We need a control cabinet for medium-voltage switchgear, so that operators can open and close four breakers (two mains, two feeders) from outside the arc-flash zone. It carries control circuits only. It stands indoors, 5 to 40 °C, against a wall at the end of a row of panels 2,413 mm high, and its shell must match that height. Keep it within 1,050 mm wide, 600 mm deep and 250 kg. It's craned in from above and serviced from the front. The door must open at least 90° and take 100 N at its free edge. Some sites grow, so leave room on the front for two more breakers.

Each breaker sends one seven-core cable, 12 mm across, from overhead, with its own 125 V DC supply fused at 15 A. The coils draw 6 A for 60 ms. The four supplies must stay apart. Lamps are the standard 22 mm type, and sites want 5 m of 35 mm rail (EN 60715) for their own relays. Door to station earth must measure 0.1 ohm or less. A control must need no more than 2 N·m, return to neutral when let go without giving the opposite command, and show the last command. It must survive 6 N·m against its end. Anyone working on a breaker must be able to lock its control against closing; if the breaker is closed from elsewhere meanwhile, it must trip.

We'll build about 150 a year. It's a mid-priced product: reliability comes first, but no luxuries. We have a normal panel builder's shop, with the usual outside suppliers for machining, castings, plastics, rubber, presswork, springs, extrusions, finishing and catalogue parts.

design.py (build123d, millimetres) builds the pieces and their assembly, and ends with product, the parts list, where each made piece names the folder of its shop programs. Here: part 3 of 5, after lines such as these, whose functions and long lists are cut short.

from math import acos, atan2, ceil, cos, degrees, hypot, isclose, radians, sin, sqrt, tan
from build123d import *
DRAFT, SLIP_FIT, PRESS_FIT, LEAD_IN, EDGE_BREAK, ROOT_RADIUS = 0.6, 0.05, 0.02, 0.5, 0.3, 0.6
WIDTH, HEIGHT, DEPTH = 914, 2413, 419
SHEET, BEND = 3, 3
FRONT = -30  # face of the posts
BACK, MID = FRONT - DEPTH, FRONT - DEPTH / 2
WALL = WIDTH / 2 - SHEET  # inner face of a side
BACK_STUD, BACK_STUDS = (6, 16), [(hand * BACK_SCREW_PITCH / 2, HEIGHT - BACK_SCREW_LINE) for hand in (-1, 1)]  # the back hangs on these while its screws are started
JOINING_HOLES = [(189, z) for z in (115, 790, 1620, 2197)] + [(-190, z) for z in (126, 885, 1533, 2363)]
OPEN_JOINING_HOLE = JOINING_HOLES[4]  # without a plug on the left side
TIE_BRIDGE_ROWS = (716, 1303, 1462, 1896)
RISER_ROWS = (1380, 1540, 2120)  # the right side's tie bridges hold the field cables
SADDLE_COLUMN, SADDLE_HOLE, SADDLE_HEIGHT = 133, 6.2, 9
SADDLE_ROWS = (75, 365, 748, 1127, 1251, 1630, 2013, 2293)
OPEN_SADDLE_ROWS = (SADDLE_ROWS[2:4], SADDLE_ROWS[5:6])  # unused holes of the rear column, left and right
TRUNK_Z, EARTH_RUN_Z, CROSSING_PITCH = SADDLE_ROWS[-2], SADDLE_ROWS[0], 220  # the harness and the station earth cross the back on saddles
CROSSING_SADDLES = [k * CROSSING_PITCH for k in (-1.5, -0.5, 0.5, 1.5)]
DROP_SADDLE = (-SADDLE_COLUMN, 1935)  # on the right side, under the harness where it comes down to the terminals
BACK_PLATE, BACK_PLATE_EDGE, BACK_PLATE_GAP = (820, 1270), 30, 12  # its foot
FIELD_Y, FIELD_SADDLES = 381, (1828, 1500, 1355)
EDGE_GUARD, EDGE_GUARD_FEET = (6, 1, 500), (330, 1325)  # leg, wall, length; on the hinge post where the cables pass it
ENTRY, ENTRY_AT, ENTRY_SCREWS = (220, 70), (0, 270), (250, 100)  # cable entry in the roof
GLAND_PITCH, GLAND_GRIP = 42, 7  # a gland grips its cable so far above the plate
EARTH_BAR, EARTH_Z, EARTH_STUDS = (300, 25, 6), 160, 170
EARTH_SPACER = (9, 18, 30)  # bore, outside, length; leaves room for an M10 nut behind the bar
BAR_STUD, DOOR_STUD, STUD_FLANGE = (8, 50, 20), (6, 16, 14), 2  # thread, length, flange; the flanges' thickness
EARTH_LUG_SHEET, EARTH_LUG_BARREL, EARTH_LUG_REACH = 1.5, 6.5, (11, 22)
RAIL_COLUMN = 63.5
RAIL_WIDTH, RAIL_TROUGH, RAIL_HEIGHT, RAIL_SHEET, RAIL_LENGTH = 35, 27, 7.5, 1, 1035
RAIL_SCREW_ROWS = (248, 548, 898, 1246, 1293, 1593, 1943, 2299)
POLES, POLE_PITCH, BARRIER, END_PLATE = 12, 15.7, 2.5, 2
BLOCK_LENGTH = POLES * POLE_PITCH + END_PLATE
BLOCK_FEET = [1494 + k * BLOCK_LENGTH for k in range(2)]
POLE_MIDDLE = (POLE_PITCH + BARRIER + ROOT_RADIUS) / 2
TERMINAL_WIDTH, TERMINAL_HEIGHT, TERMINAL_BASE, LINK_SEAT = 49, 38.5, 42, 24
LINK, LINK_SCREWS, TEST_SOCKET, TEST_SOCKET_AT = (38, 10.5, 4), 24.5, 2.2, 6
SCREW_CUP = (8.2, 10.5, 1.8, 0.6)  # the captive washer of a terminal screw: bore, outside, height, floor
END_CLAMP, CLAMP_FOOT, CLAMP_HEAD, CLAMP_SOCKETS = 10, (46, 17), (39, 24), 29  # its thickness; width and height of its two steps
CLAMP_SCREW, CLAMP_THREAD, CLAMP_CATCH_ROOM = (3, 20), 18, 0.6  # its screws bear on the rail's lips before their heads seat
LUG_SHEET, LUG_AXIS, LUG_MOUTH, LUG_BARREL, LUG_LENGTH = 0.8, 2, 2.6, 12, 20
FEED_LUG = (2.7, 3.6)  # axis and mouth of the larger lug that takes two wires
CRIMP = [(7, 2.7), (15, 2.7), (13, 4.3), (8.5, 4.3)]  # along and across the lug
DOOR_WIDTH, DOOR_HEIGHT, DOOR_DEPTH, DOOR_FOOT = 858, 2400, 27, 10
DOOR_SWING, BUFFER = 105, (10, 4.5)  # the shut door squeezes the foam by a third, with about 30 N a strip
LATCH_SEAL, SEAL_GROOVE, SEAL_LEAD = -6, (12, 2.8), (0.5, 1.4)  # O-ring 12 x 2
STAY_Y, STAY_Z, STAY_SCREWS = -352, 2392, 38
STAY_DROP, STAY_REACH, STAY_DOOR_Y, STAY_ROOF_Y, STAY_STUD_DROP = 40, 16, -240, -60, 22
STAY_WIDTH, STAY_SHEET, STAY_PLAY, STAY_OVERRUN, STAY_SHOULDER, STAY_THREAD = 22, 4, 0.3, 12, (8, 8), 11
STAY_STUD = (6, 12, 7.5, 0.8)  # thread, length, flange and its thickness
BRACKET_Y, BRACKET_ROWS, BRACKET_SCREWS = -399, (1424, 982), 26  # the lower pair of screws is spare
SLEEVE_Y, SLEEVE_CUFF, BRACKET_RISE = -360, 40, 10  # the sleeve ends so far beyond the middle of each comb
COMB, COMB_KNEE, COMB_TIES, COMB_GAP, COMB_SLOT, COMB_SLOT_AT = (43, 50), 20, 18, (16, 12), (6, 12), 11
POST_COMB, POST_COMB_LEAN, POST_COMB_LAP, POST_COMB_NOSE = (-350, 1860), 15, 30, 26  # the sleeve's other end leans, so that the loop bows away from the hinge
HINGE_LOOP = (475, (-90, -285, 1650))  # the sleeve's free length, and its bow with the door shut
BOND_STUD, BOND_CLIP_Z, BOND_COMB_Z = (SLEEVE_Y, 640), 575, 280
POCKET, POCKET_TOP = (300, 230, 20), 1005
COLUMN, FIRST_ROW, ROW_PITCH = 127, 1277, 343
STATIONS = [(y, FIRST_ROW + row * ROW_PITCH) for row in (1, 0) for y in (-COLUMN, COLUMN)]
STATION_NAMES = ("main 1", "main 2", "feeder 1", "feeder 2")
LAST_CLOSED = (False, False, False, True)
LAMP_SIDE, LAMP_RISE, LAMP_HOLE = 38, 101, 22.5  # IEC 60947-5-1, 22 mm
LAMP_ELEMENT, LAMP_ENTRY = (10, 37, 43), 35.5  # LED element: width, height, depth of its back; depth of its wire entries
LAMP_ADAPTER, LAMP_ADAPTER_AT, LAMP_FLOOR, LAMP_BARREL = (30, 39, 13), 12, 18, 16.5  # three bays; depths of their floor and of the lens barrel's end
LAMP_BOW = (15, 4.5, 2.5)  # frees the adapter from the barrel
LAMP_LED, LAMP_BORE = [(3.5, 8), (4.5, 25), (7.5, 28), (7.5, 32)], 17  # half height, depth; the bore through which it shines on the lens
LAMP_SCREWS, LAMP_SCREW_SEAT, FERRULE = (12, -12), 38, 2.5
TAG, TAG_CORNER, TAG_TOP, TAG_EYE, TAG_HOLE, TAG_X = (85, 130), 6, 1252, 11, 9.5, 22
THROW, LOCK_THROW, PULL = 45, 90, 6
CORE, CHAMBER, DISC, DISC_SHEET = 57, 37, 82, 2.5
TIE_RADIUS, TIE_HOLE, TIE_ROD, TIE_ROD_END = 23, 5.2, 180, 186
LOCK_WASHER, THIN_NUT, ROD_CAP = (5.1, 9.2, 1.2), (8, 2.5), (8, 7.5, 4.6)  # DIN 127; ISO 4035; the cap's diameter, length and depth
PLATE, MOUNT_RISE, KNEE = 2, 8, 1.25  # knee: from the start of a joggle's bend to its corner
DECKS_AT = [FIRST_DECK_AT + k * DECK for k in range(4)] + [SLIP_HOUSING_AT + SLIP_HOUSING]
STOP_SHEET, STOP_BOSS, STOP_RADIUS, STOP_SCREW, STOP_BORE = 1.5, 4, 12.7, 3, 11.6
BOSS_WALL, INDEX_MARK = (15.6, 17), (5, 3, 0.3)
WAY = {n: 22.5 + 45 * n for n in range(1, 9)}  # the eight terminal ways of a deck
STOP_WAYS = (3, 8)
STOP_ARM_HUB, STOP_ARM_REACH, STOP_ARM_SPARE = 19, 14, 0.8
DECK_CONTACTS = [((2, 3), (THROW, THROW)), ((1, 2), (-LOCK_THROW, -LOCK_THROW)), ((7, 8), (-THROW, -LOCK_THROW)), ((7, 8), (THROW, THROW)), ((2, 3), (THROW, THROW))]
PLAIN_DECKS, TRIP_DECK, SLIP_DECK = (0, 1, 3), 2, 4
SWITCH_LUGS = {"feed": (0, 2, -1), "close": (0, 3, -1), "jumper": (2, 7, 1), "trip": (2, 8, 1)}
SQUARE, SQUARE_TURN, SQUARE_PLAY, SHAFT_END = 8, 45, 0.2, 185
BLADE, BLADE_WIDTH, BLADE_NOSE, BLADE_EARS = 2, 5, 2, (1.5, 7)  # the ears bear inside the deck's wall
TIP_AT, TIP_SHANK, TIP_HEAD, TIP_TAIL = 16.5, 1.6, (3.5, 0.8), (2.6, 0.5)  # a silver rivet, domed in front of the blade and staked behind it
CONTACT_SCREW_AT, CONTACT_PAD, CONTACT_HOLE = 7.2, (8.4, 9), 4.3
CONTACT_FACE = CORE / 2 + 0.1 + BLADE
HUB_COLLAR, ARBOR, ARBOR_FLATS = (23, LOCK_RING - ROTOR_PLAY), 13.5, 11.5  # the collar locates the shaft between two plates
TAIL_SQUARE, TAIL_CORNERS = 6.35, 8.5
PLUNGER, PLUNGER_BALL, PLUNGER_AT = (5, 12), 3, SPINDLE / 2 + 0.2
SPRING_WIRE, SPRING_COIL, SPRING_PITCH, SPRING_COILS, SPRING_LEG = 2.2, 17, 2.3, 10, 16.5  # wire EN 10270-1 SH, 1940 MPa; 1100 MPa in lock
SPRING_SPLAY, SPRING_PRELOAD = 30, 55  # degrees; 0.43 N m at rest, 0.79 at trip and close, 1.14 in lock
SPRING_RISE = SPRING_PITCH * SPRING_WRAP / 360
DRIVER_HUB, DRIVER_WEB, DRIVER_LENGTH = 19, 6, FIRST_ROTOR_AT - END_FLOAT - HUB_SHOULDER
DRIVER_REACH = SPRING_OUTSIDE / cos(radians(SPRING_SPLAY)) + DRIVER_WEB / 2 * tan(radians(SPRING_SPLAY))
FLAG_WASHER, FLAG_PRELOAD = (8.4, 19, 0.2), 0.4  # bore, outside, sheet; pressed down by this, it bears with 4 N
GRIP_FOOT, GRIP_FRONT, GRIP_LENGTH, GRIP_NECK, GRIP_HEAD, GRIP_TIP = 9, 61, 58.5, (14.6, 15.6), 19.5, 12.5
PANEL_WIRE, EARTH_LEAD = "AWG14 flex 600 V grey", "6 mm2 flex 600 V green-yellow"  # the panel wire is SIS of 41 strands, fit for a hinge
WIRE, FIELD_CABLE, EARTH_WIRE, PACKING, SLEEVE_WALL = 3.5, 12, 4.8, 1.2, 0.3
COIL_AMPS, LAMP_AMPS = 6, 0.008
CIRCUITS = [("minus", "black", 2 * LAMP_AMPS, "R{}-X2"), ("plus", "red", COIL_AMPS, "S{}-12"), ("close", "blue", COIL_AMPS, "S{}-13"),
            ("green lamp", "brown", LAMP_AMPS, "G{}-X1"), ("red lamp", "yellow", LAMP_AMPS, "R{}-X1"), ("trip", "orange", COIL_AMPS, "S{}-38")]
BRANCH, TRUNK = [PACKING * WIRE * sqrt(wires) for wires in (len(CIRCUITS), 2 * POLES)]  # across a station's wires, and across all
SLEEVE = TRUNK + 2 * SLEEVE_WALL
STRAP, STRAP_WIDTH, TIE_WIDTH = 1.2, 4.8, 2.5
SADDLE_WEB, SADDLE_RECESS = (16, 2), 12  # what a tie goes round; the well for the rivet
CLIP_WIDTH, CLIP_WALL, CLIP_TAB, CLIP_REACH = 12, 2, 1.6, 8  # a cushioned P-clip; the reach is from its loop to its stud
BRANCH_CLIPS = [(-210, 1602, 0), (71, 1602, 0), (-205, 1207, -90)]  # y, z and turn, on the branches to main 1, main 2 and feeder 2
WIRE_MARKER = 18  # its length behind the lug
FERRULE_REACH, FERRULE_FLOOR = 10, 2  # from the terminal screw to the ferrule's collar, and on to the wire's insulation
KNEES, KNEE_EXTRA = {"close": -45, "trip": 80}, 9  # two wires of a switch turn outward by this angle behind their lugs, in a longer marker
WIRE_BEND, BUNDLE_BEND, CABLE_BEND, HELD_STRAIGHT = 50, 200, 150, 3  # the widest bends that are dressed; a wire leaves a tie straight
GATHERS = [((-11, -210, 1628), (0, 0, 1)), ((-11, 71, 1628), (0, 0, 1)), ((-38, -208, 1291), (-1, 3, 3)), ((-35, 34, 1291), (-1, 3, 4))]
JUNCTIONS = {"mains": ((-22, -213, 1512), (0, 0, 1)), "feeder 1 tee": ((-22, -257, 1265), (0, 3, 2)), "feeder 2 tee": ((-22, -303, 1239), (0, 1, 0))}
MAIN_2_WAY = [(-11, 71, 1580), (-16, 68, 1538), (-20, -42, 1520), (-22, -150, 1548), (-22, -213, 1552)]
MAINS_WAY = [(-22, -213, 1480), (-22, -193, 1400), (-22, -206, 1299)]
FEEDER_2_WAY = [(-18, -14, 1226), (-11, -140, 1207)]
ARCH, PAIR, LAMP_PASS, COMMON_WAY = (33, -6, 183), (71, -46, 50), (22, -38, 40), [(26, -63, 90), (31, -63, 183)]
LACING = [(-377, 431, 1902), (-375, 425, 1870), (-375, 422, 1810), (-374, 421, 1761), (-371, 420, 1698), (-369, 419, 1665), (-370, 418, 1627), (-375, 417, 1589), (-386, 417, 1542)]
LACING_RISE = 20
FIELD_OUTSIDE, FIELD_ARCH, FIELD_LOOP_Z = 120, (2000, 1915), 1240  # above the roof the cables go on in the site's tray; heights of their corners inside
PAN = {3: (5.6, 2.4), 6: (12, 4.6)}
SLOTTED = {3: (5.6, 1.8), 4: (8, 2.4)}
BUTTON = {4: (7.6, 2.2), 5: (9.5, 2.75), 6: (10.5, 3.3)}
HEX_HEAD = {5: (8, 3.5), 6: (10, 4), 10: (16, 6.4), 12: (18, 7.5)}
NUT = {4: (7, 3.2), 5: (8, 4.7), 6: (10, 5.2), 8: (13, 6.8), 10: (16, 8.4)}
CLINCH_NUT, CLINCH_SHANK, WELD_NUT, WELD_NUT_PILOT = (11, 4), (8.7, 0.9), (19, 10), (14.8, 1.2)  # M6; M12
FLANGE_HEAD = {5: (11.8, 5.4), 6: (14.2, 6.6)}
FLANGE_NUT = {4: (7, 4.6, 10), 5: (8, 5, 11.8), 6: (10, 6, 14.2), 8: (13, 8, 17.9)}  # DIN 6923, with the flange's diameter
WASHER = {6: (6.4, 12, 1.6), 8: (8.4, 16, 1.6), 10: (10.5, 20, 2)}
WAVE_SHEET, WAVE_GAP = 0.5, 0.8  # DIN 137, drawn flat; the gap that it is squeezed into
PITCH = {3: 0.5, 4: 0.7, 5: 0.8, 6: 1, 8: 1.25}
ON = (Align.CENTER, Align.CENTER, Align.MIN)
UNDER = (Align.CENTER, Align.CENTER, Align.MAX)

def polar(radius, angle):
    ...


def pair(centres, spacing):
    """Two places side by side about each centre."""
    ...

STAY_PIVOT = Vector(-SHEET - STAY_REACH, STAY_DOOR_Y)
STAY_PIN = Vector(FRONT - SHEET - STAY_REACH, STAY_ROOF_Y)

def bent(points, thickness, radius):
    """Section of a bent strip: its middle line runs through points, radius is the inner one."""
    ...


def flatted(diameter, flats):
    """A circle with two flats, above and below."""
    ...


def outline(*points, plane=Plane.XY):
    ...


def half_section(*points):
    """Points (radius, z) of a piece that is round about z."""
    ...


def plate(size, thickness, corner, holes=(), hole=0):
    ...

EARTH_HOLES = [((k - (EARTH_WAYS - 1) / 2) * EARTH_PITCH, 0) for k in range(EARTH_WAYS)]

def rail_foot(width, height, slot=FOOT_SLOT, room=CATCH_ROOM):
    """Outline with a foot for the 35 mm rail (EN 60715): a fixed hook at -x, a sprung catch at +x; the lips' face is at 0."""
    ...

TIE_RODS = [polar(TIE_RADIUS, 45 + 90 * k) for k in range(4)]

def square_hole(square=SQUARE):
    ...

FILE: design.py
def make_spring_driver():
    """A stirrup round the spring, with a cheek at each end of the hub's flats. Its web lies in the fork of the legs, and swings inside the posts wherever it floats."""
    front, rear, web = PLATE / 2, DRIVER_LENGTH - PLATE / 2, DRIVER_REACH + PLATE / 2
    with BuildPart() as driver:
        extrude(Plane.YZ * bent([(0, front), (web, front), (web, rear), (0, rear)], PLATE, 0.8 * PLATE), DRIVER_WEB / 2, both=True)
        with Locations((0, 0, front), (0, 0, rear)):
            Cylinder(DRIVER_HUB / 2, PLATE)
        extrude(flatted(ARBOR + SQUARE_PLAY, ARBOR_FLATS + SQUARE_PLAY), DRIVER_LENGTH, dir=(0, 0, 1), mode=Mode.SUBTRACT)
    return driver.part


SPRING_ROOTS = [Vector(*polar(SPRING_COIL / 2, 90 + SPRING_SPLAY), 0), Vector(*polar(SPRING_COIL / 2, 90 - SPRING_SPLAY), SPRING_RISE)]
SPRING_TIPS = [root + Vector(polar(SPRING_LEG, angle)) for root, angle in zip(SPRING_ROOTS, (SPRING_SPLAY, 180 - SPRING_SPLAY))]


def make_return_spring():
    """Centring torsion spring; its legs cross, so that it is wound tighter by a turn either way."""
    with BuildPart() as spring:
        coil = Rot(0, 0, 90 + SPRING_SPLAY) * Edge.make_helix(SPRING_PITCH, SPRING_RISE, SPRING_COIL / 2)
        wire = Wire([Edge.make_line(SPRING_TIPS[0], SPRING_ROOTS[0]), coil, Edge.make_line(SPRING_ROOTS[1], SPRING_TIPS[1])])
        with BuildSketch(Plane(SPRING_TIPS[0], z_dir=SPRING_ROOTS[0] - SPRING_TIPS[0])):
            Circle(SPRING_WIRE / 2)
        sweep(path=wire, is_frenet=True)
    return spring.part


def make_stop_arm():
    """Backs up the lock ring's lugs: its two edges meet the stop screws just beyond the close and lock positions."""
    edge = STOP_SCREW / 2 + STOP_ARM_SPARE
    with BuildPart() as arm:
        with BuildSketch():
            with Locations(Rot(0, 0, WAY[STOP_WAYS[0]] + LOCK_THROW) * Pos(edge, edge)):
                Rectangle(STOP_ARM_REACH, STOP_ARM_REACH, align=(Align.MIN, Align.MIN))
            Circle(STOP_ARM_REACH, mode=Mode.INTERSECT)
            Circle(STOP_ARM_HUB / 2)
            add(square_hole(TAIL_SQUARE), mode=Mode.SUBTRACT)
        extrude(amount=PLATE)
    return arm.part


def stop_plate_form(inner, outer):
    low, high = STOP_SHEET / 2, STOP_BOSS + STOP_SHEET / 2
    with BuildPart() as form:
        revolve(Plane.XZ * bent([(inner, high), (BOSS_WALL[0], high), (BOSS_WALL[1], low), (outer, low)], STOP_SHEET, 1), Axis.Z)
    return form.part


def make_stop_plate():
    with BuildPart() as cover:
        add(stop_plate_form(STOP_BORE / 2, CORE / 2))
        with Locations(*TIE_RODS):
            Hole(TIE_HOLE / 2)
        with Locations(*[polar(STOP_RADIUS, WAY[n]) for n in STOP_WAYS]):
            Hole(STOP_SCREW / 2)  # M3
        with Locations(*[polar(STOP_RADIUS, WAY[n]) for n in WAY if n not in STOP_WAYS]):
            Hole((STOP_SCREW - PITCH[STOP_SCREW]) / 2)
        with Locations((0, -CORE / 2, STOP_SHEET)):
            Box(*INDEX_MARK, align=(Align.CENTER, Align.MIN, Align.MAX), mode=Mode.SUBTRACT)
    return cover.part


# ======================================================================== Bought parts
def hexagon(flats):
    with BuildSketch() as shape:
        RegularPolygon(flats / 2, 6, major_radius=False)
    return shape.sketch


def round_head_screw(d, length, head, rim, crown, recess):
    """rim: the share of the head's height that is cylindrical; crown: the share of its diameter that is flat."""
    across, height = head
    point = min(0.12 * d, 0.6)
    with BuildPart() as screw:
        with BuildSketch(Plane.XZ):
            with BuildLine():
                Polyline((crown * across / 2, height), (0, height), (0, -length), (d / 2 - point, -length), (d / 2, point - length), (d / 2, 0), (across / 2, 0), (across / 2, rim * height))
                RadiusArc((across / 2, rim * height), (crown * across / 2, height), -across / 2)
            make_face()
        revolve(axis=Axis.Z)
        with BuildSketch(Plane.XY.offset(height)):
            if recess == "cross":
                Rectangle(d, d / 5)
                Rectangle(d / 5, d)
            elif recess == "slot":
                Rectangle(2 * across, 0.3 * d)
            else:
                add(hexagon(round(1.26 * d) / 2))
        extrude(amount=-height / 2, mode=Mode.SUBTRACT)
    return screw.part


def pan_screw(d, length):
    return round_head_screw(d, length, PAN[d], 0.45, 0.6, "cross")


def slotted_screw(d, length):
    return round_head_screw(d, length, SLOTTED[d], 0.5, 0.6, "slot")


def button_screw(d, length):
    return round_head_screw(d, length, BUTTON[d], 0.15, 0.42, "socket")


def make_binding_screw():
    return round_head_screw(4, 6, (7.4, 2.6), 0.4, 0.4, "slot")


def make_terminal_screw():
    bore, outside, height, floor = SCREW_CUP
    with BuildPart() as screw:
        Cylinder(outside / 2, height, align=ON)
        with Locations((0, 0, height)):
            Hole(bore / 2, height - floor)
        add(make_binding_screw())
    return screw.part


def make_grip_screw():
    with BuildPart() as screw:
        Cylinder(7 / 2, 4, align=ON)
        Cylinder(4 / 2, 16, align=UNDER)
        extrude(Plane.XY.offset(4) * hexagon(3), -2.2, mode=Mode.SUBTRACT)
    return screw.part


def hex_body(flats, height):
    corner, edge = 0.58 * flats, min(0.06 * flats, height / 5)
    with BuildPart() as body:
        extrude(hexagon(flats), height)
        revolve(half_section((0, 0), (flats / 2 - 0.05, 0), (corner, edge), (corner, height - edge), (flats / 2 - 0.05, height), (0, height)), Axis.Z, mode=Mode.INTERSECT)
    return body.part


def hex_bolt(d, length):
    with BuildPart() as bolt:
        add(hex_body(*HEX_HEAD[d]))
        Cylinder(d / 2, length, align=UNDER)
    return bolt.part


def flange_bolt(d, length):
    """DIN 6921; the teeth under its flange cut through the paint and bond the sheet that it holds."""
    across, height = FLANGE_HEAD[d]
    with BuildPart() as bolt:
        extrude(hexagon(HEX_HEAD[d][0]), height)
        revolve(half_section((0, -length), (d / 2, -length), (d / 2, 0), (across / 2, 0), (across / 2, 1.1), (0, 1.1)), Axis.Z)
    return bolt.part


def nut(d, size=None):
    with BuildPart() as body:
        add(hex_body(*(size or NUT[d])))
        Hole(d / 2)
    return body.part


def flange_nut(d):
    flats, height, flange = FLANGE_NUT[d]
    with BuildPart() as body:
        add(hex_body(flats, height))
        revolve(half_section((0, 0), (flange / 2, 0), (flange / 2, 0.2 * height), (flats / 2 - 0.1, 0.4 * height), (0, 0.4 * height)), Axis.Z)
        Hole(d / 2)
    return body.part


def make_stay_nut():
    with BuildPart() as body:
        add(hex_body(*NUT[6]))
        with Locations((0, 0, NUT[6][1])):
            Cone(9.4 / 2, 8 / 2, 1.8, align=ON)
        Hole(6 / 2)
    return body.part


def make_back_nut():
    with BuildPart() as body:
        Cylinder(CLINCH_NUT[0] / 2, CLINCH_NUT[1], align=ON)
        Cylinder(CLINCH_SHANK[0] / 2, CLINCH_SHANK[1], align=UNDER)
        Hole(6 / 2)
    return body.part


def make_back_stud():
    with BuildPart() as stud:
        Cylinder(BACK_STUD[0] / 2, BACK_STUD[1], align=ON)
        chamfer(stud.edges().sort_by(Axis.Z)[-1], LEAD_IN)
    return stud.part


def make_lifting_nut():
    with BuildPart() as body:
        add(hex_body(*WELD_NUT))
        Cylinder((WELD_NUT_PILOT[0] - 2 * SLIP_FIT) / 2, WELD_NUT_PILOT[1], align=UNDER)
        Hole(12 / 2)
    return body.part


def tube(bore, outside, length):
    with BuildPart() as body:
        Cylinder(outside / 2, length, align=ON)
        Hole(bore / 2)
    return body.part


def make_flag_washer():
    """Bowed, and drawn free: two edges stand on the door, its crest presses the flag."""
    bore, outside, sheet = FLAG_WASHER
    crest = WAVE_GAP + FLAG_PRELOAD
    with BuildPart() as washer:
        with BuildSketch(Plane.XZ):
            with BuildLine():
                for skin in (0, sheet):
                    ThreePointArc((-outside / 2, skin), (0, crest - sheet + skin), (outside / 2, skin))
                for end in (-outside / 2, outside / 2):
                    Line((end, 0), (end, sheet))
            make_face()
        extrude(amount=outside, both=True)
        add(tube(bore, outside + 0.1, 2 * crest), mode=Mode.INTERSECT)
    return washer.part


def pin(d, length):
    with BuildPart() as body:
        Cylinder(d / 2, length, align=ON)
        chamfer(body.edges().filter_by(GeomType.CIRCLE), d / 10)
    return body.part


def spring_pin(d, length):
    """ISO 8752, a little wider than its hole."""
    with BuildPart() as body:
        add(pin(d + 0.04, length))
        Hole(0.3 * d)
        Box(d, d / 10, length, align=(Align.MIN, Align.CENTER, Align.MIN), mode=Mode.SUBTRACT)
    return body.part


def dome(across, height):
    with BuildPart() as head:
        with BuildSketch(Plane.XZ):
            with BuildLine():
                Polyline((0, height), (0, 0), (across / 2, 0))
                TangentArc((0, height), (across / 2, 0), tangent=(1, 0))
            make_face()
        revolve(axis=Axis.Z)
    return head.part


def make_saddle_rivet():
    grip = SHEET + 2
    with BuildPart() as rivet:
        add(dome(10.5, 3.6))
        mirror(about=Plane.XY.offset(-grip / 2))
        Cylinder(6 / 2, grip, align=UNDER)
    return rivet.part


def make_hasp_bolt():
    with BuildPart() as bolt:
        add(dome(16.5, 3.5))
        Box(6.4, 6.4, 4, align=UNDER)
        Cylinder(6 / 2, 16, align=UNDER)
    return bolt.part


def make_stay_screw():
    with BuildPart() as screw:
        Cylinder(13 / 2, 5.5, align=ON)
        Cylinder(STAY_SHOULDER[0] / 2, STAY_SHOULDER[1], align=UNDER)
        Cylinder(6 / 2, STAY_SHOULDER[1] + STAY_THREAD, align=UNDER)
        extrude(Plane.XY.offset(5.5) * hexagon(4), -3, mode=Mode.SUBTRACT)
    return screw.part


def weld_stud(d, length, flange, seat=STUD_FLANGE):
    """On an earthing stud the flange's face is kept free of paint, and earths what is clamped on it."""
    with BuildPart() as stud:
        Cylinder(flange / 2, seat, align=ON)
        Cylinder(d / 2, length, align=ON)
        chamfer(stud.edges().sort_by(Axis.Z)[-1], LEAD_IN)
    return stud.part


def hole_plug(hole, across, height):
    """A snap-in plug whose barb catches behind the sheet."""
    r = hole / 2 - 0.05
    with BuildPart() as plug:
        revolve(half_section((0, height), (0, 0.5), (r - 1, 0.5), (r - 1, -8), (r - 0.4, -8), (r + 0.5, -SHEET - 0.6), (r + 0.5, -SHEET), (r, -SHEET),
                             (r, 0), (across / 2, 0), (across / 2, height)), Axis.Z)
        fillet(plug.edges().filter_by(GeomType.CIRCLE).sort_by(Axis.Z)[-1], 0.8 * height)
    return plug.part


def gland(thread, cable):
    flats = thread + 4
    with BuildPart() as body:
        add(hex_body(flats, 4))
        revolve(half_section((0, -10), (thread / 2, -10), (thread / 2, 7), (flats / 2 - 0.5, 7), (flats / 2 - 0.5, 19), (cable / 2 + 2, 24), (0, 24)), Axis.Z)
        with Locations((0, 0, 7)):
            add(hex_body(flats, 9))
        Hole(cable / 2)
    return body.part


def make_latch_seal():
    with BuildPart() as seal:
        Torus(SEAL_GROOVE[0] / 2 + 1, 1)
    return seal.part


def make_contact_rivet():
    """As set: its dome stands on z = 0, its tail is staked."""
    with BuildPart() as rivet:
        add(dome(*TIP_HEAD))
        Cylinder(TIP_SHANK / 2, BLADE, align=UNDER)
        with Locations((0, 0, -BLADE)):
            Cylinder(TIP_TAIL[0] / 2, TIP_TAIL[1], align=UNDER)
    return rivet.part


def make_detent_plunger():
    """Its ball's end is z = 0."""
    with BuildPart() as body:
        add(pin(*PLUNGER))
        Cylinder(PLUNGER_BALL / 2 + SLIP_FIT, PLUNGER_BALL, align=ON, mode=Mode.SUBTRACT)
        with Locations((0, 0, PLUNGER[1])):
            Box(PLUNGER[0], 0.8, 1, align=UNDER, mode=Mode.SUBTRACT)
    return body.part


def make_detent_ball():
    with BuildPart() as ball:
        Sphere(PLUNGER_BALL / 2)
    return ball.part


def make_tie_rod():
    with BuildPart() as rod:
        Cylinder(5 / 2, TIE_ROD, align=UNDER)
        chamfer(rod.edges().filter_by(GeomType.CIRCLE), LEAD_IN)
    return rod.part


def lock_washer(bore, outside, thickness):
    """Split, and pressed flat."""
    with BuildPart() as washer:
        add(tube(bore, outside, thickness))
        Box(outside, 0.6, thickness, align=(Align.MIN, Align.CENTER, Align.MIN), mode=Mode.SUBTRACT)
    return washer.part


def make_tie_rod_cap():
    across, length, depth = ROD_CAP
    with BuildPart() as cap:
        Cylinder(across / 2, length, align=ON)
        fillet(cap.edges().sort_by(Axis.Z)[-1], 0.4 * across)
        Cylinder(5 / 2, depth, align=ON, mode=Mode.SUBTRACT)
    return cap.part


def make_door_buffer():
    with BuildPart() as strip:
        Box(BUFFER[0], DOOR_HEIGHT - 4 * SHEET, BUFFER[1], align=ON)
    return strip.part


def make_edge_guard():
    """A channel along z that is open toward -y; the sheet's edge lies at y = 0."""
    leg, wall, length = EDGE_GUARD
    with BuildPart() as guard:
        with BuildSketch() as section:
            with Locations((0, wall)):
                Rectangle(SHEET + 2 * wall, leg + wall, align=(Align.CENTER, Align.MAX))
            fillet(section.vertices().group_by(Axis.Y)[-1], wall)
            Rectangle(SHEET, leg, align=(Align.CENTER, Align.MAX), mode=Mode.SUBTRACT)
        extrude(amount=length)
    return guard.part


def make_document_pocket():
    width, height, depth = POCKET
    with BuildPart() as pocket:
        Box(width, height, 1.5, align=ON)
        with Locations((0, -8)):
            Box(width - 24, height - 40, depth, align=ON)
        with Locations((0, -6, 1.5)):
            Box(width - 28, height - 40, depth - 3.5, align=ON, mode=Mode.SUBTRACT)
    return pocket.part


def make_lockout_tag():
    with BuildPart() as tag:
        with BuildSketch() as card:
            Rectangle(*TAG)
            chamfer(card.vertices().group_by(Axis.Y)[-1], TAG_CORNER)
        extrude(amount=0.5)
        with Locations((0, TAG[1] / 2 - TAG_EYE)):
            Hole(TAG_HOLE / 2)
    return tag.part


def make_tag_tie():
    """Crossed into a figure of eight: round the grip's neck along z, and through the tag's eye."""
    neck = GRIP_NECK[1] / 2 + 0.4
    drop = FIRST_ROW - TAG_TOP + TAG_EYE - sqrt(TAG_HOLE ** 2 - TIE_WIDTH ** 2) / 2
    with BuildPart() as tie:
        with BuildSketch(Plane.YZ):
            with Locations((-(neck + drop + STRAP) / 2, 0)):
                SlotOverall(drop - neck + STRAP, 5 + 2 * STRAP)
                SlotOverall(drop - neck - STRAP, 5, mode=Mode.SUBTRACT)
        extrude(amount=TIE_WIDTH / 2, both=True)
        add(bundle_tie(2 * neck), rotation=(0, 0, 210))
    return tie.part


def make_lamp_head():
    """Lens and threaded barrel of a 22 mm pilot light; z outward from the door's face."""
    with BuildPart() as head:
        revolve(half_section((0, 11), (0, 8.5), (LAMP_BORE / 2, 8.5), (LAMP_BORE / 2, -LAMP_BARREL), (11, -LAMP_BARREL), (11, 0), (14.85, 0), (14.5, 11)), Axis.Z)
        fillet(head.edges().filter_by(GeomType.CIRCLE).sort_by(Axis.Z)[-1], 3)
    return head.part


def make_lamp_nut():
    with BuildPart() as body:
        add(tube(22, 29, 6))
        with PolarLocations(15, 8, 22.5):
            Cylinder(1.5, 6, align=ON, mode=Mode.SUBTRACT)
    return body.part


def make_lamp_holder():
    """Three-way adapter with the LED element in its middle bay; z inward from the door's face."""
    width, height, back = LAMP_ELEMENT
    with BuildPart() as holder:
        with Locations((0, 0, LAMP_ADAPTER_AT)):
            Box(*LAMP_ADAPTER, align=ON)
        with BuildSketch(Plane.XY.offset(LAMP_ADAPTER_AT)):
            with Locations((0, LAMP_ADAPTER[1] / 2)):
                RectangleRounded(LAMP_BOW[0], 2 * LAMP_BOW[1], 1.5)
                Rectangle(LAMP_BOW[0] - 3, 2 * LAMP_BOW[1] - 3, mode=Mode.SUBTRACT)
        extrude(amount=LAMP_BOW[2])
        with Locations((width, 0, LAMP_FLOOR), (-width, 0, LAMP_FLOOR)):  # the empty bays, with a notch for an element's clip at each end
            Box(width, height - 4, back, align=ON, mode=Mode.SUBTRACT)
            with Locations((0, 0, 3)):
                Box(width - 3, LAMP_ADAPTER[1], back, align=ON, mode=Mode.SUBTRACT)
        with Locations((0, 0, LAMP_FLOOR)):
            Box(width, height, back - LAMP_FLOOR, align=ON)
        with Locations((0, 0, back)):
            Box(width - 2, height - 2, 0.8, align=UNDER, mode=Mode.SUBTRACT)
        add(make_lamp_led(), mode=Mode.SUBTRACT)
        Cylinder(22 / 2, LAMP_BARREL, align=ON, mode=Mode.SUBTRACT)
        Cylinder(LAMP_BORE / 2, LAMP_FLOOR, align=ON, mode=Mode.SUBTRACT)
        with Locations(*[(0, v, back) for v in LAMP_SCREWS]):
            CounterBoreHole(3 / 2, 3.4, back - LAMP_SCREW_SEAT, back - LAMP_ENTRY)
        with Locations(*[Location((0, end * height / 2, LAMP_ENTRY), (90, 0, 0)) for end in (-1, 1)]):
            Cylinder(FERRULE / 2 + 0.05, 18.4, mode=Mode.SUBTRACT)
    return holder.part


def make_lamp_led():
    with BuildPart() as led:
        extrude(outline(*LAMP_LED, *[(-v, depth) for v, depth in LAMP_LED[::-1]], plane=Plane.YZ), LAMP_ELEMENT[0] / 2, both=True)
    return led.part


def make_ferrule():
    """Its pin points to -z, its collar takes the wire."""
    with BuildPart() as ferrule:
        revolve(half_section((0, -9), (FERRULE / 2, -9), (FERRULE / 2, 0), (3.2, 0), (3.5, 11), (2.6, 11), (2.6, FERRULE_FLOOR), (0, FERRULE_FLOOR)), Axis.Z)
    return ferrule.part


def make_twin_ferrule():
    """Its collar takes two wires side by side along x."""
    with BuildPart() as ferrule:
        Cylinder(FERRULE / 2, 9, align=UNDER)
        with BuildSketch():
            SlotOverall(2 * WIRE + 3.6, WIRE + 2.4)
        extrude(amount=11)
        with BuildSketch(Plane.XY.offset(FERRULE_FLOOR)):
            SlotOverall(2 * WIRE + 2, WIRE + 0.8)
        extrude(amount=9, mode=Mode.SUBTRACT)
    return ferrule.part


def ring_lug(hole, across, thickness, barrel, start, end):
    """Its ring lies on z = 0; its barrel runs along +x from start to end."""
    with BuildPart() as lug:
        with BuildSketch():
            Circle(across / 2)
            Rectangle(start + 1, 0.7 * barrel, align=(Align.MIN, Align.CENTER))
            Circle(hole / 2, mode=Mode.SUBTRACT)
        extrude(amount=thickness)
        with BuildSketch(Plane.YZ.offset(start)):
            with Locations((0, barrel / 2 - 0.1)):
                Circle(barrel / 2)
        extrude(amount=end - start)
    return lug.part


def make_ring_lug(axis=LUG_AXIS):
    return ring_lug(4.3, 9.2, LUG_SHEET, 2 * axis + 0.2, 7, LUG_BARREL)


def make_earth_lug():
    return ring_lug(6.4, 11, EARTH_LUG_SHEET, EARTH_LUG_BARREL, *EARTH_LUG_REACH)  # lug M6


def make_lug_sleeve(axis=LUG_AXIS, mouth=LUG_MOUTH):
    bore, neck, rim = axis + 0.1, axis + 1, mouth + 0.7
    with BuildPart() as sleeve:
        section = outline((7, bore), (LUG_BARREL, bore), (LUG_BARREL, mouth), (LUG_LENGTH, mouth), (LUG_LENGTH, rim), (LUG_BARREL, rim), (LUG_BARREL - 1, neck), (7, neck))
        revolve(Pos(0, 0, axis) * section, Axis((0, 0, axis), (1, 0, 0)))
    return sleeve.part


def make_field_lug_sleeve():
    """Pressed flat over the barrel by the crimping tool."""
    with BuildPart() as sleeve:
        with BuildSketch(Plane.XY.offset(LUG_AXIS)):
            for hand in (-1, 1):
                add(outline(*[(along, hand * across) for along, across in CRIMP][::hand]))
        extrude(amount=1.2, both=True)
        add(make_lug_sleeve())
    return sleeve.part


def clip_stud_at(bundle):
    return bundle / 2 + CLIP_WALL + CLIP_REACH


def p_clip(bundle):
    """The bundle runs along y; the tabs lie on z = 0 toward +x."""
    with BuildPart() as clip:
        with BuildSketch(Plane.XZ):
            Rectangle(clip_stud_at(bundle), CLIP_TAB, align=(Align.MIN, Align.MIN))
            with Locations((0, CLIP_WALL + bundle / 2)):
                Circle(CLIP_WALL + bundle / 2)
                Circle(bundle / 2, mode=Mode.SUBTRACT)
        extrude(amount=CLIP_WIDTH / 2, both=True)
        with Locations((clip_stud_at(bundle), 0)):
            Cylinder(CLIP_WIDTH / 2, CLIP_TAB, align=ON)
            Hole(WASHER[6][0] / 2)
    return clip.part


def make_tie_saddle():
    """The bundle runs along y; the strap passes under it along x."""
    with BuildPart() as saddle:
        add(plate((SADDLE_WEB[0], 22), SADDLE_HEIGHT, 2, [(0, 0)], SADDLE_HOLE))
        with Locations((0, 0, 2)):
            Cylinder(SADDLE_RECESS / 2, SADDLE_HEIGHT, align=ON, mode=Mode.SUBTRACT)
        with Locations((0, 0, SADDLE_HEIGHT - SADDLE_WEB[1])):
            Box(SADDLE_WEB[0], STRAP_WIDTH + 0.6, STRAP + 0.2, align=UNDER, mode=Mode.SUBTRACT)
    return saddle.part


def anchor_tie(cables, web, thickness):
    """A cable tie round field cables along y and round a web whose top is z = 0. A star spacer between the cables lets it grip each one"""
    with BuildPart() as tie:
        with BuildSketch(Plane.XZ):
            add(outline(*cables[::-1]))
            offset(amount=FIELD_CABLE / 2 + STRAP)
            Rectangle(web + 2 * STRAP, 2 * (thickness + STRAP))
            with Locations((cables[0][0] + FIELD_CABLE / 2, cables[0][1])):
                Rectangle(4.5, 6, align=(Align.MIN, Align.CENTER))
            Rectangle(web, thickness, align=(Align.CENTER, Align.MAX), mode=Mode.SUBTRACT)
            with Locations(*cables):
                Circle(FIELD_CABLE / 2 - 0.1, mode=Mode.SUBTRACT)  # it bites into the sheaths
        extrude(amount=STRAP_WIDTH / 2, both=True)
    return tie.part


def bundle_tie(bundle, width=TIE_WIDTH):
    """A cable tie drawn tight round a bundle along z."""
    head = 1.5 * width
    with BuildPart() as tie:
        Cylinder(bundle / 2 + 1, width)
        with Locations((bundle / 2, 0)):
            Box(width + 1, head, head, align=(Align.MIN, Align.CENTER, Align.CENTER))
        Hole(bundle / 2)
    return tie.part


def make_end_clamp():
    """Two screws press on the rail's lips and draw the hooks of its steel frame up behind them; the frame is not drawn"""
    with BuildPart() as clamp:
        extrude(Plane.XZ * rail_foot(*CLAMP_FOOT, RAIL_SHEET, CLAMP_CATCH_ROOM), END_CLAMP, dir=(0, 1, 0))
        with Locations((0, END_CLAMP / 2, CLAMP_HEAD[1])):
            Box(CLAMP_HEAD[0], END_CLAMP, CLAMP_HEAD[1] - CLAMP_FOOT[1], align=UNDER)
            with GridLocations(CLAMP_SOCKETS, 0, 2, 1):
                CounterBoreHole(CLAMP_SCREW[0] / 2, 3.2, CLAMP_HEAD[1] - CLAMP_THREAD, CLAMP_HEAD[1])
    return clamp.part


# ======================================================================== Places
LEFT, RIGHT = -1, 1
SIDES = (LEFT, RIGHT)
OUT, IN, UP, DOWN, LEFTWARD, RIGHTWARD = (1, 0, 0), (-1, 0, 0), (0, 0, 1), (0, 0, -1), (0, -1, 0), (0, 1, 0)
OVER = Rot(180, 0, 0)


def on_door(y, z, out=0, turn=0):
    """On the door's face: x to the right, y up, z toward the operator."""
    return Location(Plane((out, y, z), x_dir=RIGHTWARD, z_dir=OUT)) * Rot(0, 0, turn)


def in_door(y, z, depth=SHEET, turn=0):
    """Behind the door: y up, z into the cabinet."""
    return Location(Plane((-depth, y, z), x_dir=LEFTWARD, z_dir=IN)) * Rot(0, 0, turn)


def on_wall(hand, u, z):
    return Location(Plane((MID + u, hand * WIDTH / 2, z), x_dir=(-hand, 0, 0), z_dir=(0, hand, 0)))


def in_wall(hand, u, z, off=0, turn=0):
    return Location(Plane((MID + u, hand * (WALL - off), z), x_dir=(hand, 0, 0), z_dir=(0, -hand, 0))) * Rot(0, 0, turn)


def in_back(y, z, off=0, turn=0):
    return on_door(y, z, BACK + off, turn)


def on_roof(u, y, off=0):
    return Pos(MID + u, y, HEIGHT + off)


def on_rail(z, across=0, off=0, turn=0):
    """On the lips of the rear rail of the right side."""
    return in_wall(RIGHT, across - RAIL_COLUMN, z, RAIL_HEIGHT + off, turn)


def on_stay_pins(z):
    return [Pos(spot.X, spot.Y, z) for spot in (STAY_PIVOT, STAY_PIN)]


def in_switches(*places):
    """The same places in each of the four switches; a number is a depth on the axis."""
    return [in_door(y, z, 0) * (place if isinstance(place, Location) else Pos(0, 0, place)) for y, z in STATIONS for place in places]


def on_contact(deck, way, off=0, sense=1):
    """On a fixed contact's leg: z radial, x round the deck."""
    return Rot(0, 0, WAY[way]) * Location(Plane((CONTACT_FACE + off, 0, DECKS_AT[deck] + CONTACT_SCREW_AT), x_dir=(0, sense, 0), z_dir=(1, 0, 0)))


def wiper_rest(deck, closed=False):
    """Where a wiper points with the grip at rest; the slip wiper stays a throw further on after a close."""
    ways, turns = DECK_CONTACTS[deck]
    return (WAY[ways[0]] + WAY[ways[1]] - sum(turns)) / 2 + THROW * (closed and deck == SLIP_DECK)

def on_keys(level, *decks, handed=False):
    """The same layer of these decks' wipers, in each switch; a handed one is turned over where its deck makes toward trip."""
    return [in_door(*spot, DECKS_AT[deck] + level, wiper_rest(deck, closed)) * Rot(180 * (handed and DECK_CONTACTS[deck][1][0] < 0), 0, 0)
            for spot, closed in zip(STATIONS, LAST_CLOSED) for deck in decks]


def on_tips(level, turn=Location()):
    """On the axis of each contact's rivet, with x outward."""
    return in_switches(*[Rot(0, 0, WAY[way]) * Pos(TIP_AT, 0, DECKS_AT[deck] + level) * turn for deck, way in CONTACTS])


CONTACTS = [(deck, way) for deck, (ways, _) in enumerate(DECK_CONTACTS) for way in ways]
WIRED = [(deck, way) for deck, way, _ in SWITCH_LUGS.values()]
POLE_TOPS = [foot + END_PLATE + (k + 1) * POLE_PITCH for foot in BLOCK_FEET for k in range(POLES)]
POLE_ROWS = [z - POLE_MIDDLE for z in POLE_TOPS]
CLAMP_FEET = (BLOCK_FEET[0] - END_CLAMP, BLOCK_FEET[1] + BLOCK_LENGTH)
LAMPS = pair([(y, z + LAMP_RISE) for y, z in STATIONS], 2 * LAMP_SIDE)
PLUGGED = [(hand, *hole) for hand in SIDES for hole in JOINING_HOLES if (hand, hole) != (LEFT, OPEN_JOINING_HOLE)]
WALL_SADDLES = [(hand, u, z) for hand, unused in zip(SIDES, OPEN_SADDLE_ROWS) for u, z in pair([(0, z) for z in SADDLE_ROWS], 2 * SADDLE_COLUMN) if u > 0 or z not in unused]
WALL_SADDLES += [(RIGHT, *DROP_SADDLE)]
TIE_BRIDGES = [(LEFT, z) for z in TIE_BRIDGE_ROWS] + [(RIGHT, z) for z in RISER_ROWS]
RAIL_SCREWS = [(hand, *hole) for hand in SIDES for hole in pair([(0, z) for z in RAIL_SCREW_ROWS], 2 * RAIL_COLUMN)]
COVERED_SCREW = (RIGHT, -RAIL_COLUMN, RAIL_SCREW_ROWS[5])  # under the terminals
LONG_SCREWS = [spot for spot in RAIL_SCREWS if spot != COVERED_SCREW]
ON_WALLS = {(hand, u, z): in_wall(hand, u, z, turn=90 * (z == EARTH_RUN_Z or (hand, z) == (LEFT, TRUNK_Z))) for hand, u, z in WALL_SADDLES}  # turned where the wires run level
TRUNK_SADDLES = {"left": [ON_WALLS[LEFT, u, TRUNK_Z] for u in (SADDLE_COLUMN, -SADDLE_COLUMN)],
                 "back": [in_back(y, TRUNK_Z, turn=90) for y in CROSSING_SADDLES],
                 "right": [ON_WALLS[(RIGHT, *DROP_SADDLE)]]}
EARTH_SADDLES = {"drop": [ON_WALLS[RIGHT, SADDLE_COLUMN, z] for z in SADDLE_ROWS[:0:-1]],
                 "right": [ON_WALLS[RIGHT, u, EARTH_RUN_Z] for u in (SADDLE_COLUMN, -SADDLE_COLUMN)],
                 "back": [in_back(y, EARTH_RUN_Z, turn=90) for y in CROSSING_SADDLES[::-1]],
                 "left": [ON_WALLS[LEFT, -SADDLE_COLUMN, EARTH_RUN_Z]]}
CROSSING = TRUNK_SADDLES["back"] + EARTH_SADDLES["back"]
FIELD_RUN = [in_back(FIELD_Y, z, BACK_PLATE_GAP + SHEET) for z in FIELD_SADDLES]
SADDLES = [*ON_WALLS.values(), *CROSSING, *FIELD_RUN]
GLAND_PLATE = on_roof(*ENTRY_AT)
STAY_HEAD = STAY_Z - STAY_DROP - STAY_SHOULDER[1]  # from here up: wave washer, nylon washer, stay, nylon washer, bracket
STAY_LEVEL = STAY_HEAD + WAVE_GAP + WASHER[8][2]
STAY_ALONG = (STAY_PIN - STAY_PIVOT).normalized()
DOOR_BOND = in_door(*BOND_STUD, turn=-90)
CLIPS = [in_door(y, z, SHEET + STAY_STUD[3], turn) for y, z, turn in [*BRANCH_CLIPS, (BOND_STUD[0], BOND_CLIP_Z, 180)]]
CLIP_HOLES = [clip * Pos(clip_stud_at(bundle), 0) for clip, bundle in zip(CLIPS, [BRANCH] * len(BRANCH_CLIPS) + [EARTH_WIRE])]
BAR_FEET = pair([(0, EARTH_Z)], EARTH_STUDS)
BAR_SEAT = STUD_FLANGE + EARTH_SPACER[2]
BAR_FACE = BAR_SEAT + EARTH_BAR[2]
BAR_LUGS = [in_wall(LEFT, EARTH_HOLES[way][0], EARTH_Z, BAR_FACE, turn) for way, turn in ((-1, 90), (0, -90))]
EARTH_LUGS = [DOOR_BOND * Pos(0, 0, STUD_FLANGE), *BAR_LUGS]
TERMINAL_LUGS = [on_rail(z, end * LINK_SCREWS / 2, LINK_SEAT + LINK[2], 90 - 90 * end) for z in POLE_ROWS for end in (-1, 1)]
DOOR_LUGS = in_switches(*[on_contact(deck, way, 0, sense) for deck, way, sense in SWITCH_LUGS.values()])
FEED_LUGS = DOOR_LUGS[0::len(SWITCH_LUGS)]
SINGLE_LUGS = [lug for lug in DOOR_LUGS if lug not in FEED_LUGS]
FERRULES = [in_door(y, z + end * LAMP_ELEMENT[1] / 2, LAMP_ENTRY) * Rot(-90 * end, 0, 0) for y, z in LAMPS for end in (1, -1)]
SLEEVE_Z = BRACKET_ROWS[0]
POST_BRACKET = in_door(*POST_COMB, SHEET - FRONT)
COMBS = [in_door(SLEEVE_Y, SLEEVE_Z, SHEET + BRACKET_RISE), POST_BRACKET * Pos(0, 0, PLATE) * Rot(0, 0, -POST_COMB_LEAN)]  # the harness runs along y
BOND_BRACKET = in_door(POST_COMB[0], BOND_COMB_Z, SHEET - FRONT + PLATE) * OVER  # the same bracket turned over, so that it leans the other way
BOND_COMB = BOND_BRACKET * OVER * Rot(0, 0, POST_COMB_LEAN)
# Where wires leave their terminals: x along the wire, from the terminal screw
TERMINAL_ENDS = [lug * Pos(0, 0, LUG_AXIS) for lug in TERMINAL_LUGS]
SWITCH_ENDS = [lug * Pos(0, 0, FEED_LUG[0] if lug in FEED_LUGS else LUG_AXIS) for lug in DOOR_LUGS]
LAMP_ENDS = [ferrule * Location(Plane((0, 0, -FERRULE_REACH), x_dir=(0, 0, 1), z_dir=(0, 1, 0))) for ferrule in FERRULES]


# ======================================================================== Wiring
def rounded(vector, digits=2):
    return [round(v, digits) + 0 for v in Vector(vector)]


def copy_at(piece, place):
    return f"{piece}-{PLACES[piece].index(place) + 1}"


def eased(corners, radius):
    """Points on the bends of a line through these corners; each bend has this radius, or what its legs allow."""
    legs = [b - a for a, b in zip(corners, corners[1:])]
    turns = [a.get_angle(b) for a, b in zip(legs, legs[1:])]
    needs = [0, *[tan(radians(turn / 2)) for turn in turns], 0]
    points = []
    for k, turn in enumerate(turns):
        if turn > 1:
            reach = needs[k + 1] * min(radius, *[legs[j].length / (needs[j] + needs[j + 1]) for j in (k, k + 1)])
            bend = Edge.make_tangent_arc(corners[k + 1] - legs[k].normalized() * reach, legs[k], corners[k + 1] + legs[k + 1].normalized() * reach)
            steps = ceil(max(turn / 25, bend.length / 20))
            points += [bend @ (j / steps) + bend % (j / steps) * (bend.radius * tan(radians(turn / steps / 2))) for j in range(steps)]
    return points


class Harness:
    """The ends, holds, runs and wires of one harness."""

    def __init__(self, name, after):
        self.entry = {"name": name, "after": after, "ends": {}, "holds": {}, "runs": [], "wires": []}
        self.axes = {}

    def at(self, name):
        return self.axes[name].position

    def spot(self, kind, name, at, way, key, **more):
        self.axes[name] = Axis(at, way)
        self.entry[kind][name] = {**more, "at": rounded(at), key: rounded(self.axes[name].direction, 3)}

    def hold(self, name, at, along, **more):
        self.spot("holds", name, at, along, "along", **more)

    def tie(self, name, to, seat, bundle, **more):
        """A cable tie; the bundle lies on the seat along its y."""
        self.hold(name, (seat * Pos(0, 0, bundle / 2)).position, Plane(seat).y_dir, tie=to, **more)

    def saddles(self, name, places, bundle, **more):
        """Ties on a row of saddles; each draws the bundle on to the rim beside the rivet."""
        names = [f"{name} {k + 1}" for k in range(len(places))]
        for each, place in zip(names, places):
            self.tie(each, copy_at("Tie saddle", place), place * Pos(-SADDLE_RECESS / 2, 0, SADDLE_HEIGHT), bundle, **more)
        return names

    def comb(self, name, to, place, bundle, **more):
        """The two ties of a comb, the lower one first."""
        names = [f"{name} 1", f"{name} 2"]
        for each, end in zip(names, (-1, 1)):
            self.tie(each, to, place * Pos(0, end * COMB_TIES / 2), bundle, **more)
        return names

    def clip(self, name, piece, place, bundle):
        self.hold(name, (place * Pos(0, 0, CLIP_WALL + bundle / 2)).position, Plane(place).y_dir, by=copy_at(piece, place))

    def lug(self, name, on, piece, place, mouth, **more):
        """A crimped end; the wire leaves its mouth along x."""
        by, mm2 = CRIMPS[piece]
        self.spot("ends", name, mouth.position, Plane(mouth).x_dir, "out", on=on, drawn=copy_at(piece, place), by=by, mm2=mm2, row=rounded(Plane(mouth).z_dir, 3), **more)

    def marked(self, name, on, piece, place, end, knee=0, **more):
        """A lug or ferrule, and behind it the shrink marker with the wire's number, in which the wire may turn outward by the knee's angle."""
        self.lug(name, on, piece, place, end * Pos(LUG_BARREL, 0, 0), **more)
        corner = end * Location((LUG_LENGTH + WIRE_MARKER / 2, 0, 0), (0, -knee, 0))
        self.hold(f"{name} marker", (corner * Pos(WIRE_MARKER / 2 + KNEE_EXTRA * bool(knee), 0, 0)).position, Plane(corner).x_dir)
        self.run(name, f"{name} marker", by=[corner.position], radius=3 * WIRE, cover="white shrink")
        return f"{name} marker"

    def entry_through(self, name, piece, place):
        """A cable from outside; it is pulled through its gland bare, and gripped there."""
        self.spot("ends", name, place.position + Vector(UP) * FIELD_OUTSIDE, DOWN, "out", by="open")
        self.hold(f"{name} gland", place.position + Vector(UP) * GLAND_GRIP, DOWN, by=copy_at(piece, place))
        self.run(name, f"{name} gland", dressed=False)

    def run(self, first, last, leads=(0, 0), by=(), radius=WIRE_BEND, dressed=True, **more):
        """Leaves each of its two ends straight for its lead, and turns at the corners between them."""
        line = [self.at(first), *map(Vector, by), self.at(last)]
        sides = []
        for name, lead, toward in zip((first, last), leads, (line[1], line[-2])):
            at, way = self.at(name), self.axes[name].direction
            way *= 1 if (toward - at).dot(way) > 0 else -1
            sides.append([at + way * HELD_STRAIGHT] + [at + way * lead] * (lead > 0))
        points = eased(sides[0] + line[1:-1] + sides[1][::-1], radius)
        length = sum((b - a).length for a, b in zip(line[:1] + points, points + line[-1:]))
        self.entry["runs"].append({"via": [first, round(length, 1), *[rounded(point, 1) for point in points], last], **({"dressed": True} if dressed else {}), **more})

    def runs(self, names, **more):
        for first, last in zip(names, names[1:]):
            self.run(first, last, **more)

    def loop(self, first, length, bow, last, **more):
        """The free length that crosses the hinge."""
        self.entry["runs"].append({"via": [first, length, bow, last], **more})

    def wire(self, net, first, last, size, *amps, pin=1):
        self.entry["wires"].append([net, f"{first}.{pin}", f"{last}.1", size, *amps])


def poles_of(n):
    """A station's terminals: name, counted from the top, and place in the row, counted from the foot."""
    return [(f"X{k + 1}", 2 * POLES - 1 - k) for k in range(n * len(CIRCUITS), (n + 1) * len(CIRCUITS))]


def station_wiring(harness, n):
    """Six wires from where they gather to a switch and its lamps, and two jumpers."""
    station, (y, z) = STATION_NAMES[n], STATIONS[n]
    s, g, r = [f"{device}{n + 1}" for device in "SGR"]
    arch, pair_ = f"{station} arch", f"{station} pair"

    def at(depth, u, v):
        return -depth, y + u, z + v

    for k, (use, (deck, way, _)) in enumerate(SWITCH_LUGS.items(), len(SWITCH_LUGS) * n):
        contact = share(n, len(STATIONS), "Fixed contact")[CONTACTS.index((deck, way))]
        harness.marked(f"{s}-{deck + 1}{way}", contact, "Feed lug" if DOOR_LUGS[k] in FEED_LUGS else "Switch lug", DOOR_LUGS[k], SWITCH_ENDS[k], KNEES.get(use, 0))
    for k, name in enumerate((f"{g}-X2", f"{g}-X1", f"{r}-X2", f"{r}-X1"), 4 * n):
        harness.marked(name, f"Lamp holder-{k // 2 + 1}", "Twin ferrule" if FERRULES[k] in PLACES["Twin ferrule"] else "Ferrule", FERRULES[k], LAMP_ENDS[k])
    harness.hold(station, *GATHERS[n])
    harness.hold(arch, at(*ARCH), RIGHTWARD)
    harness.hold(pair_, at(*PAIR), RIGHTWARD)
    harness.run(station, arch, (24, 0), [at(*spot) for spot in COMMON_WAY])
    harness.run(arch, f"{r}-X2 marker", by=[at(LAMP_ENTRY, LAMP_SIDE, ARCH[2])])
    harness.run(arch, f"{g}-X2 marker", (14, 16))
    harness.run(station, f"{g}-X1 marker", (16, 14))
    harness.run(station, f"{r}-X1 marker", (30, 16), [at(*LAMP_PASS)])
    harness.run(station, f"{s}-38 marker", (38, 16))
    harness.run(station, pair_, (24, 22))
    harness.run(pair_, f"{s}-12 marker", (0, 8))
    harness.run(pair_, f"{s}-13 marker", (8, 18))
    harness.run(pair_, f"{s}-37 marker", (20, 11))
    for (net, _, amps, end), (pole, _) in zip(CIRCUITS, poles_of(n)):
        harness.wire(f"{station} {net}", pole, end.format(n + 1), PANEL_WIRE, amps)
    harness.wire(f"{station} plus", f"{s}-12", f"{s}-37", PANEL_WIRE, COIL_AMPS)
    harness.wire(f"{station} minus", f"{r}-X2", f"{g}-X2", PANEL_WIRE, LAMP_AMPS)


def door_harness():
    """Fitted to the door on the bench; its trunk is tied into the shell and landed once the door is hung, and tied to the back once that is on."""
    harness = Harness("Door harness", ON_THE_BENCH)
    laced = {"radius": BUNDLE_BEND, "cover": "white ties"}
    for n in range(len(STATIONS)):
        station_wiring(harness, n)
    for name, junction in JUNCTIONS.items():
        harness.hold(name, *junction)
    for name, place in zip(("main 1 clip", "main 2 clip", "feeder 2 clip"), PLACES["Branch clip"]):
        harness.clip(name, "Branch clip", place, BRANCH)
    harness.run("main 1", "main 1 clip")
    harness.run("main 1 clip", "mains", (25, 25), **laced)
    harness.run("main 2", "main 2 clip")
    harness.run("main 2 clip", "mains", by=MAIN_2_WAY, **laced)
    harness.run("mains", "feeder 1 tee", by=MAINS_WAY, **laced)
    harness.runs(("feeder 1", "feeder 1 tee", "feeder 2 tee"), leads=(16, 16), **laced)
    harness.run("feeder 2", "feeder 2 clip", by=FEEDER_2_WAY, **laced)
    harness.run("feeder 2 clip", "feeder 2 tee", (30, 25), **laced)

    # The sleeve starts under the door's comb and runs along the hinge to the post's, so the door's swing mostly twists it
    for name, piece, comb, when in zip(("door", "post"), ("Harness bracket-1", "Post bracket-1"), COMBS, (ON_THE_BENCH, DOOR_HUNG)):
        harness.runs(harness.comb(name, piece, comb, SLEEVE, after=when), cover="sleeve")
    cuff = (COMBS[0] * Pos(0, -SLEEVE_CUFF, SLEEVE / 2)).position
    harness.hold("cuff", cuff, UP)
    harness.run("feeder 2 tee", "cuff", by=[(cuff.X, cuff.Y, harness.at("feeder 2 tee").Z)], **laced)
    harness.run("cuff", "door 1", cover="sleeve")
    harness.loop("door 2", *HINGE_LOOP, "post 1", cover="sleeve")

    # The sleeve ends behind the left side's rails; the trunk goes on across the back and down beside the terminals
    left, back, right = [harness.saddles(name, places, SLEEVE if name == "left" else TRUNK, after=BACK_ON if name == "back" else DOOR_HUNG) for name, places in TRUNK_SADDLES.items()]
    on_left, on_back, on_right = map(harness.at, (left[0], back[0], right[0]))
    harness.run("post 2", left[0], (30, 55), cover="sleeve")
    harness.runs(left, cover="sleeve")
    harness.run(left[-1], back[0], by=[(on_back.X, on_left.Y, on_left.Z)], cover="white ties")
    harness.runs(back, **laced)
    harness.run(back[-1], right[0], (30, TRUNK_Z - on_right.Z), cover="white ties")
    lacing = [f"lacing {k + 1}" for k in range(len(LACING))]
    for name, spot, above in zip(lacing, LACING, [on_right] + LACING):
        harness.hold(name, spot, Vector(spot) - above, after=DOOR_HUNG)
    harness.run(*right, lacing[0])
    harness.runs(lacing, leads=(14, 0), **laced)
    for n in range(len(STATIONS)):
        for pole, k in poles_of(n):
            marker = harness.marked(pole, f"Terminal link-{k + 1}", "Terminal lug", TERMINAL_LUGS[2 * k], TERMINAL_ENDS[2 * k], after=DOOR_HUNG)
            end = harness.at(marker)
            name, spot = [tie for tie in zip(lacing, LACING) if tie[1][2] >= end.Z + LACING_RISE][-1]
            harness.run(name, marker, (6, 0), [(spot[0] + harness.axes[name].direction.X * (spot[2] - end.Z), end.Y, end.Z)])
    return harness.entry
